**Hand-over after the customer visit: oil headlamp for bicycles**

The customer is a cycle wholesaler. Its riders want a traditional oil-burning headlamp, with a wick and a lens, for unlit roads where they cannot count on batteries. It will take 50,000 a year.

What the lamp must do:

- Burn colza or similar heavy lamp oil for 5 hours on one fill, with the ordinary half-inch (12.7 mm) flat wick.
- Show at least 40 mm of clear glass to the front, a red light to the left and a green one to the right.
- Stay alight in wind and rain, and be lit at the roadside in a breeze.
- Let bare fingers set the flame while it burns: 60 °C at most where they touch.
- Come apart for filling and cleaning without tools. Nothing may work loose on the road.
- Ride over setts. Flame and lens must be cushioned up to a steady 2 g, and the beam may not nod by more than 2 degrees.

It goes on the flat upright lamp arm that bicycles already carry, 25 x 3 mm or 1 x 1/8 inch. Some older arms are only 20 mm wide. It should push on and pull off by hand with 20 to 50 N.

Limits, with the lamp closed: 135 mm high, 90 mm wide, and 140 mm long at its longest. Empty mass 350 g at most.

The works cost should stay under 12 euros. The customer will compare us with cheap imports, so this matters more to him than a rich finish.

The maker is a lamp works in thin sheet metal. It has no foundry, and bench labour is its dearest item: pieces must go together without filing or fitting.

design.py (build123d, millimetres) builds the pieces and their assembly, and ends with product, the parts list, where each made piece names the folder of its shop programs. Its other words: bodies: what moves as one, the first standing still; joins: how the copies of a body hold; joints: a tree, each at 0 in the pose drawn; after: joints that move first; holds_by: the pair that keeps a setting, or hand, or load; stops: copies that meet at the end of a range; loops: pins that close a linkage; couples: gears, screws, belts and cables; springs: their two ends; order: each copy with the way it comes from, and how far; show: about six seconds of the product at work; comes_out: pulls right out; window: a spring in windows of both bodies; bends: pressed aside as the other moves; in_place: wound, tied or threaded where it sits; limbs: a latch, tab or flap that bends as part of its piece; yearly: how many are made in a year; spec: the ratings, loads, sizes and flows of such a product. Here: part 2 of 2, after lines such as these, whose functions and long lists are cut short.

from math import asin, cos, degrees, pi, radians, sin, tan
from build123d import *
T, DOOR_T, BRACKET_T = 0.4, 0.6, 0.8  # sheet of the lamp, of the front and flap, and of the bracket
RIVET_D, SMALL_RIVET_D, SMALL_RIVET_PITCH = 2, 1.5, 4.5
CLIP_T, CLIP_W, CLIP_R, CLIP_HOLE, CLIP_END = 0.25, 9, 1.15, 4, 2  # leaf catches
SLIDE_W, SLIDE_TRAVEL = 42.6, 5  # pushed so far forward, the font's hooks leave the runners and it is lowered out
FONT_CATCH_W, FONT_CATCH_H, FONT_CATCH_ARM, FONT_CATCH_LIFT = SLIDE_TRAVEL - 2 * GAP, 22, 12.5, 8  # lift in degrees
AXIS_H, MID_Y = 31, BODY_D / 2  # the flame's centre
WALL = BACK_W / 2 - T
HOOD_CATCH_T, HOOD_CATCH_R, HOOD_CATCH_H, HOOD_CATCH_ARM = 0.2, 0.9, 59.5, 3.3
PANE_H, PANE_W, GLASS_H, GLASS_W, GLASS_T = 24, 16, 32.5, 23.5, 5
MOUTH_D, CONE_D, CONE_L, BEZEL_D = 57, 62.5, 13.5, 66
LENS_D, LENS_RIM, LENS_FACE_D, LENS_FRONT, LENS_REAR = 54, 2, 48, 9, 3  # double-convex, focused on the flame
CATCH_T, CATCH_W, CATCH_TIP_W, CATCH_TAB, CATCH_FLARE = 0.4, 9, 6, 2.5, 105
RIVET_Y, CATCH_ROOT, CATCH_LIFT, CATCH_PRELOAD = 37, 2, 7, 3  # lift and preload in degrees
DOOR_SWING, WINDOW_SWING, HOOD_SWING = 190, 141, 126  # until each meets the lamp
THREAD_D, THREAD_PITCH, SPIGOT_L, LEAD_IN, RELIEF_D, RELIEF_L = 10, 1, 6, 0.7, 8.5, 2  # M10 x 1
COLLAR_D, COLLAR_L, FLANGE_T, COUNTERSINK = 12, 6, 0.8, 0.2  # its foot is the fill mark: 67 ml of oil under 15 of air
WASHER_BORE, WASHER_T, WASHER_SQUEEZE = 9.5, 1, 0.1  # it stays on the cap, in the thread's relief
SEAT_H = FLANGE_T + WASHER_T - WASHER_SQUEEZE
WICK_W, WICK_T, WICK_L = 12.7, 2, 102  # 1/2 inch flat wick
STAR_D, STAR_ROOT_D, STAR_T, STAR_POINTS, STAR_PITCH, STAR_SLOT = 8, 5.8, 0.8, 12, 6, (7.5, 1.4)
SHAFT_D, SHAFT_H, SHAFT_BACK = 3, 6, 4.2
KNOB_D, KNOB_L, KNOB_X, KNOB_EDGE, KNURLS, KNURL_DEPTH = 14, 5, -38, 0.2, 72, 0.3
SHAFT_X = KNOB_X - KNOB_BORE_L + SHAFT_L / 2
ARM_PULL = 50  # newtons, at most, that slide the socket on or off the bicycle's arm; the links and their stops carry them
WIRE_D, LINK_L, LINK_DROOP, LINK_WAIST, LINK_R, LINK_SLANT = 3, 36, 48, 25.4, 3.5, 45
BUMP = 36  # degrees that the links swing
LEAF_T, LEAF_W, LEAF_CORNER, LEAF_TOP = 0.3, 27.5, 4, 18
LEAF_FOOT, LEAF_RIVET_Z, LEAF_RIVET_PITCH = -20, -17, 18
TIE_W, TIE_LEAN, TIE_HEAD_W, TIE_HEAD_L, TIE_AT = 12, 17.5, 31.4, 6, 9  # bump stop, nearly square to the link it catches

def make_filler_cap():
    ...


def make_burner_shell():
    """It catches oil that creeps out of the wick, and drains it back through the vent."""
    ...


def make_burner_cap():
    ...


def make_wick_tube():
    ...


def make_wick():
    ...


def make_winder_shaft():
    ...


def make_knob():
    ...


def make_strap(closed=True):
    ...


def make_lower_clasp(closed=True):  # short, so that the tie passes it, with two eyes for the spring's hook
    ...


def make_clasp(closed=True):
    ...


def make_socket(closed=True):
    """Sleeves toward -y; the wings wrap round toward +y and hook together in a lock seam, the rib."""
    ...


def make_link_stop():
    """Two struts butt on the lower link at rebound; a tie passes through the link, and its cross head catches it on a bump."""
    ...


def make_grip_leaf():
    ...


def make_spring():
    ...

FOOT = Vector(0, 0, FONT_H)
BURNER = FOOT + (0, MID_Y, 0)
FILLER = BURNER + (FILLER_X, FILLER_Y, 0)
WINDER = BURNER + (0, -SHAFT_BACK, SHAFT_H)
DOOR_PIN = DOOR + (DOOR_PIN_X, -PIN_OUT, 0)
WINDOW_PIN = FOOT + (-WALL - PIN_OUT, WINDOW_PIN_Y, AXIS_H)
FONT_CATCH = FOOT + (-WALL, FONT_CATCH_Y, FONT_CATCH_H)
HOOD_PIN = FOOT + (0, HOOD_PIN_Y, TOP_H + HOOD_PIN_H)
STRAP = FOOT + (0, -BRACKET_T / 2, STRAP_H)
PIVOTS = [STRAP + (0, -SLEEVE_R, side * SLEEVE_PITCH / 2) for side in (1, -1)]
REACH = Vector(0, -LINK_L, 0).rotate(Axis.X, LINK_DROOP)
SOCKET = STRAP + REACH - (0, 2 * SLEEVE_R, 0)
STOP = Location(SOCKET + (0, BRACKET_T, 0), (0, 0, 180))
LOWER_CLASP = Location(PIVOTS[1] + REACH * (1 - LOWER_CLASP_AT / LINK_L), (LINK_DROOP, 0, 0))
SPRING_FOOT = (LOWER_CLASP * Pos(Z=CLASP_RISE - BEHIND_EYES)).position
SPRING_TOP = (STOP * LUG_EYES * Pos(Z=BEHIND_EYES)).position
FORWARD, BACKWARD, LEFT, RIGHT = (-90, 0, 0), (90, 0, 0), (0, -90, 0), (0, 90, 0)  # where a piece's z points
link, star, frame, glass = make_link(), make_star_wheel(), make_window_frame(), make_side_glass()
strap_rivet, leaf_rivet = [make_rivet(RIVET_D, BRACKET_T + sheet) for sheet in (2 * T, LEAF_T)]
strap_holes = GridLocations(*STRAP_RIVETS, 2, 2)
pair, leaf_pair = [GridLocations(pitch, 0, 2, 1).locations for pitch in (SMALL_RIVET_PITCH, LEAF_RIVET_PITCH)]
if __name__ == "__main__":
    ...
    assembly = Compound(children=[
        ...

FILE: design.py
        Location(FILLER + (0, 0, SEAT_H)) * make_filler_cap(),  # Filler cap-1
        Location(BURNER) * make_burner_shell(),  # Burner shell-1
        Location(BURNER) * make_burner_cap(),  # Burner cap-1
        Location(BURNER) * make_wick_tube(),  # Wick tube-1
        Location(BURNER) * make_wick(),  # Wick-1
        Location(WINDER + (SHAFT_X, 0, 0), RIGHT) * make_winder_shaft(),  # Winder shaft-1
        *[Location(WINDER + (side * STAR_PITCH / 2, 0, 0), RIGHT) * star for side in (-1, 1)],  # Star wheel

        Location(WINDER + (KNOB_X, 0, 0), RIGHT) * make_knob(),  # Knob-1
        Location(STRAP) * make_strap(),  # Strap-1
        *[Location(STRAP - (0, BRACKET_T / 2, 0), BACKWARD) * hole * strap_rivet for hole in strap_holes],  # Strap rivet
        *[Location(pivot, (LINK_DROOP, 0, 0)) * link for pivot in PIVOTS],  # Link
        Location(PIVOTS[0] + REACH / 2, (LINK_DROOP, 0, 0)) * make_clasp(),  # Clasp-1
        LOWER_CLASP * make_lower_clasp(),  # Lower clasp-1
        Location(SOCKET, (0, 0, 180)) * make_socket(),  # Socket-1
        STOP * make_link_stop(),  # Link stop-1
        Location(SOCKET - (0, (BRACKET_T + LEAF_T) / 2, 0)) * make_grip_leaf(),  # Grip leaf-1
        *[Location(SOCKET + (0, BRACKET_T / 2, LEAF_RIVET_Z), FORWARD) * hole * leaf_rivet for hole in leaf_pair],  # Leaf rivet
        Location(Plane(SPRING_FOOT, (1, 0, 0), SPRING_TOP - SPRING_FOOT)) * make_spring(),  # Spring-1
    ])

JAPAN, BLACK_ZINC = "#1c1c1d paint", "#1c1c1d zinc steel"
STEEL, PIN_STEEL, SPRING_STEEL = "steel DC01", "cold-heading steel C10C", "spring steel"
HARD_STEEL = "structural steel S355"  # temper-rolled strip and hard-drawn wire, yield 415
BRASS, BAR_BRASS, NICKEL_SILVER = "brass C260", "brass C360", "nickel silver"
FIBRE = "cork"  # cork-filled fibre jointing, soft and oil-proof
X, Y, Z = Vector(1, 0, 0), Vector(0, 1, 0), Vector(0, 0, 1)


def made(name, material, finish, **more):
    return {name: {"folder": name.lower().replace(" ", "_"), "material": material, "finish": finish, **more}}


def filler_thread(male, top, bottom):
    return [{"male": male, "d": THREAD_D, "pitch": THREAD_PITCH, "from": [0, 0, top], "to": [0, 0, bottom]}]


def put(way, travel, *names):
    return {"put": list(names), "from": way, "travel": travel}


def copies(name, count):
    return [f"{name}-{k + 1}" for k in range(count)]


def group(name, first, *steps):
    return {"group": name, "steps": [{"put": first}, *steps]}


product = {
    "name": "Oil bicycle headlamp",
    "yearly": 50000,
    "pieces": {
        **made("Body", HARD_STEEL, JAPAN),
        **made("Back", STEEL, JAPAN),
        **made("Reflector", BRASS, JAPAN, inside="nickel", set=True),
        **made("Baffle", BRASS, "brass", set=True),  # too hot for japan or tin
        **made("Hood", STEEL, JAPAN, set=True),
        **made("Hood pin", PIN_STEEL, BLACK_ZINC, set=True),
        **made("Hood catch", SPRING_STEEL, JAPAN, flexible=True),
        **made("Window frame", STEEL, JAPAN, set=True),
        **made("Window flap", HARD_STEEL, JAPAN),
        **made("Window pin", PIN_STEEL, BLACK_ZINC, set=True),
        **made("Spring clip", SPRING_STEEL, JAPAN, flexible=True),
        **made("Cone", STEEL, JAPAN, set=True),  # the face toward the lens is left bright tin
        **made("Bezel", BRASS, "nickel", set=True),
        **made("Lens ring", SPRING_STEEL, JAPAN, flexible=True),
        **made("Door pin", PIN_STEEL, BLACK_ZINC, set=True),
        **made("Door catch", SPRING_STEEL, JAPAN, flexible=True),
        **made("Font bottom", STEEL, JAPAN),
        **made("Font top", STEEL, JAPAN, set=True),
        **made("Font slide", HARD_STEEL, "tin"),
        **made("Font catch", SPRING_STEEL, JAPAN, flexible=True),
        **made("Collar", BAR_BRASS, "brass", threads=filler_thread(False, FLANGE_T, FLANGE_T - COLLAR_L)),
        **made("Fibre washer", FIBRE, "cork"),
        **made("Filler cap", BAR_BRASS, "brass", threads=filler_thread(True, -RELIEF_L, -SPIGOT_L)),
        **made("Burner shell", BRASS, "brass"),
        **made("Burner cap", BRASS, "brass"),
        **made("Wick tube", BRASS, "brass"),
        **made("Winder shaft", NICKEL_SILVER, "#a89a72 nickel silver"),  # it conducts little heat, so the knob stays near 50 C
        **made("Star wheel", BRASS, "brass"),
        **made("Knob", BRASS, "brass"),
        **made("Strap", HARD_STEEL, JAPAN, set=True),
        **made("Link", HARD_STEEL, JAPAN),
        **made("Clasp", STEEL, JAPAN, set=True),
        **made("Lower clasp", HARD_STEEL, JAPAN, set=True),
        **made("Socket", STEEL, JAPAN, set=True),
        **made("Link stop", HARD_STEEL, JAPAN),
        **made("Grip leaf", SPRING_STEEL, JAPAN, flexible=True),
        **made("Spring", SPRING_STEEL, JAPAN),
        "Lens": {"bought": f"pressed glass bull's-eye lens {LENS_D} mm, focal length 53", "material": "glass", "finish": "clear"},
        "Red glass": {"bought": f"bevelled ruby glass {GLASS_H} x {GLASS_W} x {GLASS_T}", "material": "glass", "finish": "red glass"},
        "Green glass": {"bought": f"bevelled green glass {GLASS_H} x {GLASS_W} x {GLASS_T}", "material": "glass", "finish": "green glass"},
        "Wick": {"bought": f"flat cotton lamp wick 1/2 inch x {WICK_L} mm", "material": "fabric", "finish": "white fabric", "grams": 1.5},
        "Strap rivet": {"bought": f"RIVET {RIVET_D}x{BRACKET_T + 2 * T:g}", "finish": JAPAN},
        "Leaf rivet": {"bought": f"RIVET {RIVET_D}x{BRACKET_T + LEAF_T:g}", "finish": JAPAN},
        "Clip rivet": {"bought": f"RIVET {SMALL_RIVET_D}x{2 * CLIP_T + T:g}", "finish": JAPAN},
        "Hood rivet": {"bought": f"RIVET {SMALL_RIVET_D}x{HOOD_CATCH_T + T:g}", "finish": JAPAN},
        "Catch rivet": {"bought": f"RIVET {SMALL_RIVET_D}x{CATCH_T + T:g}", "finish": JAPAN},
    },
    "bodies": {
        "lamp": ["Body-1"],
        "hood": ["Hood-1"],
        "window": ["Window flap-1", "Window frame-1", "Red glass-1"],
        "door": ["Bezel-1", "Lens-1", "Lens ring-1", "Door pin-1"],
        "font": ["Font top-1", "Font bottom-1", "Font slide-1", "Collar-1", "Burner shell-1", "Burner cap-1", "Wick tube-1"],
        "filler": ["Filler cap-1", "Fibre washer-1"],
        "winder": ["Winder shaft-1", "Star wheel-1", "Star wheel-2", "Knob-1"],
        "wick": ["Wick-1"],
        "upper link": ["Link-1", "Clasp-1"],
        "lower link": ["Link-2", "Lower clasp-1"],
        "socket": ["Socket-1", "Link stop-1", "Grip leaf-1", *copies("Leaf rivet", 2)],
    },
    "joins": [
        ["Back-1", "Body-1", "solder"], ["Cone-1", "Body-1", "crimp"], ["Cone-1", "Body-1", "solder"], ["Lens ring-1", "Bezel-1", "snap"],
        # Tabs that are bent over
        ["Baffle-1", "Body-1", "stake"], ["Window frame-1", "Window flap-1", "stake"], ["Window frame-2", "Body-1", "stake"],
        ["Reflector-1", "Back-1", "stake"], ["Socket-1", "Link stop-1", "stake"],
        ["Hood pin-1", "Body-1", "stake"], ["Window pin-1", "Body-1", "stake"], ["Door pin-1", "Bezel-1", "press"],
        ["Font top-1", "Font bottom-1", "solder"], ["Font slide-1", "Font top-1", "solder"], ["Collar-1", "Font top-1", "solder"],
        ["Wick tube-1", "Burner shell-1", "solder"], ["Burner cap-1", "Burner shell-1", "solder"],
        ["Burner shell-1", "Font top-1", "solder"],  # the wick tube in the font's slot keys it, with the winder to the left
        ["Star wheel-1", "Winder shaft-1", "press"], ["Star wheel-2", "Winder shaft-1", "press"], ["Knob-1", "Winder shaft-1", "press"],
        ["Clasp-1", "Link-1", "crimp"], ["Lower clasp-1", "Link-2", "crimp"],
    ],

    "limbs": [
        {"name": "catch", "of": "Door catch-1", "box": [[-CATCH_T, CATCH_ROOT, -CATCH_W], [2 * CONE_L, 2 * CONE_L, CATCH_W]],
         "at": FOOT + (WALL, RIVET_Y + CATCH_ROOT, AXIS_H), "axis": -Z, "range": [0, CATCH_LIFT]},
        {"name": "font catch", "of": "Font catch-1", "box": [[-CLIP_W, -FONT_CATCH_H, -CLIP_W], [CLIP_W, -SMALL_RIVET_PITCH, CLIP_W]],
         "at": FONT_CATCH - (0, 0, SMALL_RIVET_PITCH), "axis": Y, "range": [0, FONT_CATCH_LIFT]},
    ],
    "joints": [
        {"name": "lower pivot", "type": "hinge", "on": "lamp", "moves": "lower link", "at": PIVOTS[1], "axis": -X},
        {"name": "suspension", "type": "hinge", "on": "lower link", "moves": "socket", "at": PIVOTS[1] + REACH, "axis": X,
         "range": [0, BUMP]},
        {"name": "upper pivot", "type": "hinge", "on": "lamp", "moves": "upper link", "at": PIVOTS[0], "axis": -X},
        {"name": "door", "type": "hinge", "on": "lamp", "moves": "door", "at": DOOR_PIN, "axis": Z, "range": [0, DOOR_SWING],
         "after": {"catch": CATCH_LIFT}, "holds_by": ["Door catch-1", "Bezel-1"]},
        {"name": "window", "type": "hinge", "on": "lamp", "moves": "window", "at": WINDOW_PIN, "axis": Z, "range": [0, WINDOW_SWING],
         "holds_by": ["Spring clip-1", "Window flap-1"]},
        {"name": "hood", "type": "hinge", "on": "lamp", "moves": "hood", "at": HOOD_PIN, "axis": X, "range": [0, HOOD_SWING],
         "holds_by": ["Hood catch-1", "Hood-1"]},
        # From the end of this slide the font comes out downward, and is filled off the lamp
        {"name": "font", "type": "slide", "on": "lamp", "moves": "font", "at": BURNER, "axis": Y, "range": [0, SLIDE_TRAVEL],
         "after": {"font catch": FONT_CATCH_LIFT}, "holds_by": ["Font catch-1", "Font slide-1"]},
        {"name": "filler", "type": "screw", "on": "font", "moves": "filler", "at": FILLER, "axis": Z, "pitch": THREAD_PITCH,
         "range": [0, 360 * (SPIGOT_L - WASHER_T) / THREAD_PITCH], "comes_out": True, "holds_by": ["Fibre washer-1", "Collar-1"]},
        # The winder has no stops and feeds the whole limp wick; this range runs from flame out to 10 proud for trimming
        {"name": "winder", "type": "hinge", "on": "font", "moves": "winder", "at": WINDER, "axis": X, "range": [-70, 160],
         "holds_by": ["Star wheel-1", "Wick-1"]},
        {"name": "wick", "type": "slide", "on": "font", "moves": "wick", "at": BURNER, "axis": Z, "holds_by": ["Wick-1", "Wick tube-1"]},
    ],
    "loops": [{"between": ["upper link", "socket"], "at": PIVOTS[0] + REACH, "axis": X}],
    "couples": [{"follows": "wick", "drive": "winder", "ratio": radians(SHAFT_BACK - WICK_T / 2),
                 "between": ["Wick-1", "Star wheel-1"], "friction": True}],  # the points of both stars bite into the weave
    "stops": [
        {"joint": "suspension", "at": 0, "between": ["Lower clasp-1", "Link stop-1"]},
        {"joint": "suspension", "at": BUMP, "between": ["Link-2", "Link stop-1"]},
        {"joint": "door", "at": 0, "between": ["Bezel-1", "Cone-1"]},
        {"joint": "door", "at": DOOR_SWING, "between": ["Bezel-1", "Window flap-1"]},
        {"joint": "hood", "at": 0, "between": ["Hood-1", "Body-1"]},
        {"joint": "hood", "at": HOOD_SWING, "between": ["Hood-1", "Strap-1"]},
        {"joint": "window", "at": 0, "between": ["Window flap-1", "Body-1"]},
        {"joint": "window", "at": WINDOW_SWING, "between": ["Window frame-1", "Back-1"]},
        {"joint": "font", "at": 0, "between": ["Font slide-1", "Body-1"]},
        {"joint": "font", "at": SLIDE_TRAVEL, "between": ["Font slide-1", "Body-1"]},
    ],
    "bends": [["Hood catch-1", "Hood-1"], ["Spring clip-1", "Window flap-1"]],
    "springs": [{"copy": "Spring-1", "from": ["lower link", SPRING_FOOT], "to": ["socket", SPRING_TOP]}],
    "order": [
        {"put": ["Body-1"]},
        put(Y, 10, "Hood catch-1"), put(Y, 5, *copies("Hood rivet", 2)), put(Y, 20, "Cone-1"), put(-Y, 15, "Back-1"),
        put(X, 45, "Hood pin-1"), put(Z, 30, "Hood-1"),
        # The shell is japanned now; all that follows is finished apart
        put(X, 20, "Door catch-1"), put(-X, 15, "Font catch-1"), put(-X, 15, "Spring clip-1"),
        put(X, 10, *copies("Catch rivet", 2)), put(-X, 10, *copies("Clip rivet", 2)),
        {"put": ["Baffle-1"], "path": [3 * Z, 55 * X]}, {"put": ["Reflector-1"], "path": [3 * Y, -55 * Z]},
        group("upper link", ["Link-1"], put(Z.rotate(Axis.X, LINK_DROOP), 8, "Clasp-1")),
        # The tie's head goes through the widest place of the link
        group("lower link", ["Link-2"], put(Z.rotate(Axis.X, LINK_DROOP), 8, "Lower clasp-1"),
              {"put": ["Link stop-1"], "path": [REACH.normalized() * 6.5, Z.rotate(Axis.X, TIE_LEAN) * 40]}),
        group("bracket", ["@upper link", "@lower link"], put(-REACH.normalized(), 20, "Strap-1")),
        # The strap is riveted over a stake before the socket stands in the punch's way
        put(-Y, 15, "@bracket"), put(Y, 10, *copies("Strap rivet", 4)),
        group("socket", ["Socket-1"], put(Z, 45, "Grip leaf-1"), put(-Y, 10, *copies("Leaf rivet", 2))),
        put(-Y, 20, "@socket"), {"put": ["Spring-1"], "in_place": "threaded"},  # its hooks are turned through the eyes
        put(X, 10, "Green glass-1"), put(X, 15, "Window frame-2"),
        group("window", ["Window flap-1"], put(-X, 10, "Red glass-1"), put(-X, 15, "Window frame-1")),
        put(-X, 15, "@window"), put(Z, 30, "Window pin-1"),
        group("door", ["Bezel-1"], put(-Y, 25, "Lens-1"), put(-Y, 15, "Lens ring-1")),
        put(Y, 20, "@door"), put(Z, 25, "Door pin-1"),
        group("winder", ["Winder shaft-1"], put(X, 20, "Star wheel-1", "Star wheel-2"), put(-X, 10, "Knob-1")),
        group("burner", ["Burner shell-1"], put(Z, 15, "Wick tube-1"), {"put": ["@winder"], "path": [1.4 * (Z - Y), 25 * Z]},
              put(Z, 30, "Burner cap-1")),
        group("filler", ["Filler cap-1"], put(-Z, 10, "Fibre washer-1")),
        group("font", ["Font bottom-1"], put(Z, 10, "Font top-1"), put(Z, 10, "Collar-1"), put(Z, 10, "Font slide-1"),
              put(Z, 15, "@burner"), put(Z, 20, "@filler"), {"put": ["Wick-1"], "in_place": "threaded"}),  # wound in from above
        {"put": ["@font"], "path": [SLIDE_TRAVEL * Y, -35 * Z]},
    ],
    "spec": {
        "grams": 310, "watts": 85,  # the heat of 9 ml of colza oil an hour
        # Estimates; the wick's is for its tip
        "hot": {"Wick-1": 300, "Baffle-1": 280, "Hood-1": 150, "Wick tube-1": 110, "Body-1": 105, "Burner cap-1": 80},
        "work": [{"drive": "winder", "by": "finger", "out": "wick", "travel": 12, "newtons": 3}],
        "loads": [{"on": "Socket-1", "newtons": ARM_PULL, "way": way} for way in (Z, -Z)],
    },
    "show": [
        {"move": {"catch": CATCH_LIFT}, "seconds": 0.3}, {"move": {"door": 110}, "seconds": 1},
        {"move": {"winder": 60}, "seconds": 0.7}, {"light": True, "seconds": 0.5},
        {"move": {"door": 0}, "seconds": 1}, {"move": {"catch": 0, "winder": 20}, "seconds": 0.5},
        *[{"move": {"suspension": angle}, "seconds": 0.6} for angle in (32, 2, 12)],
    ],
}
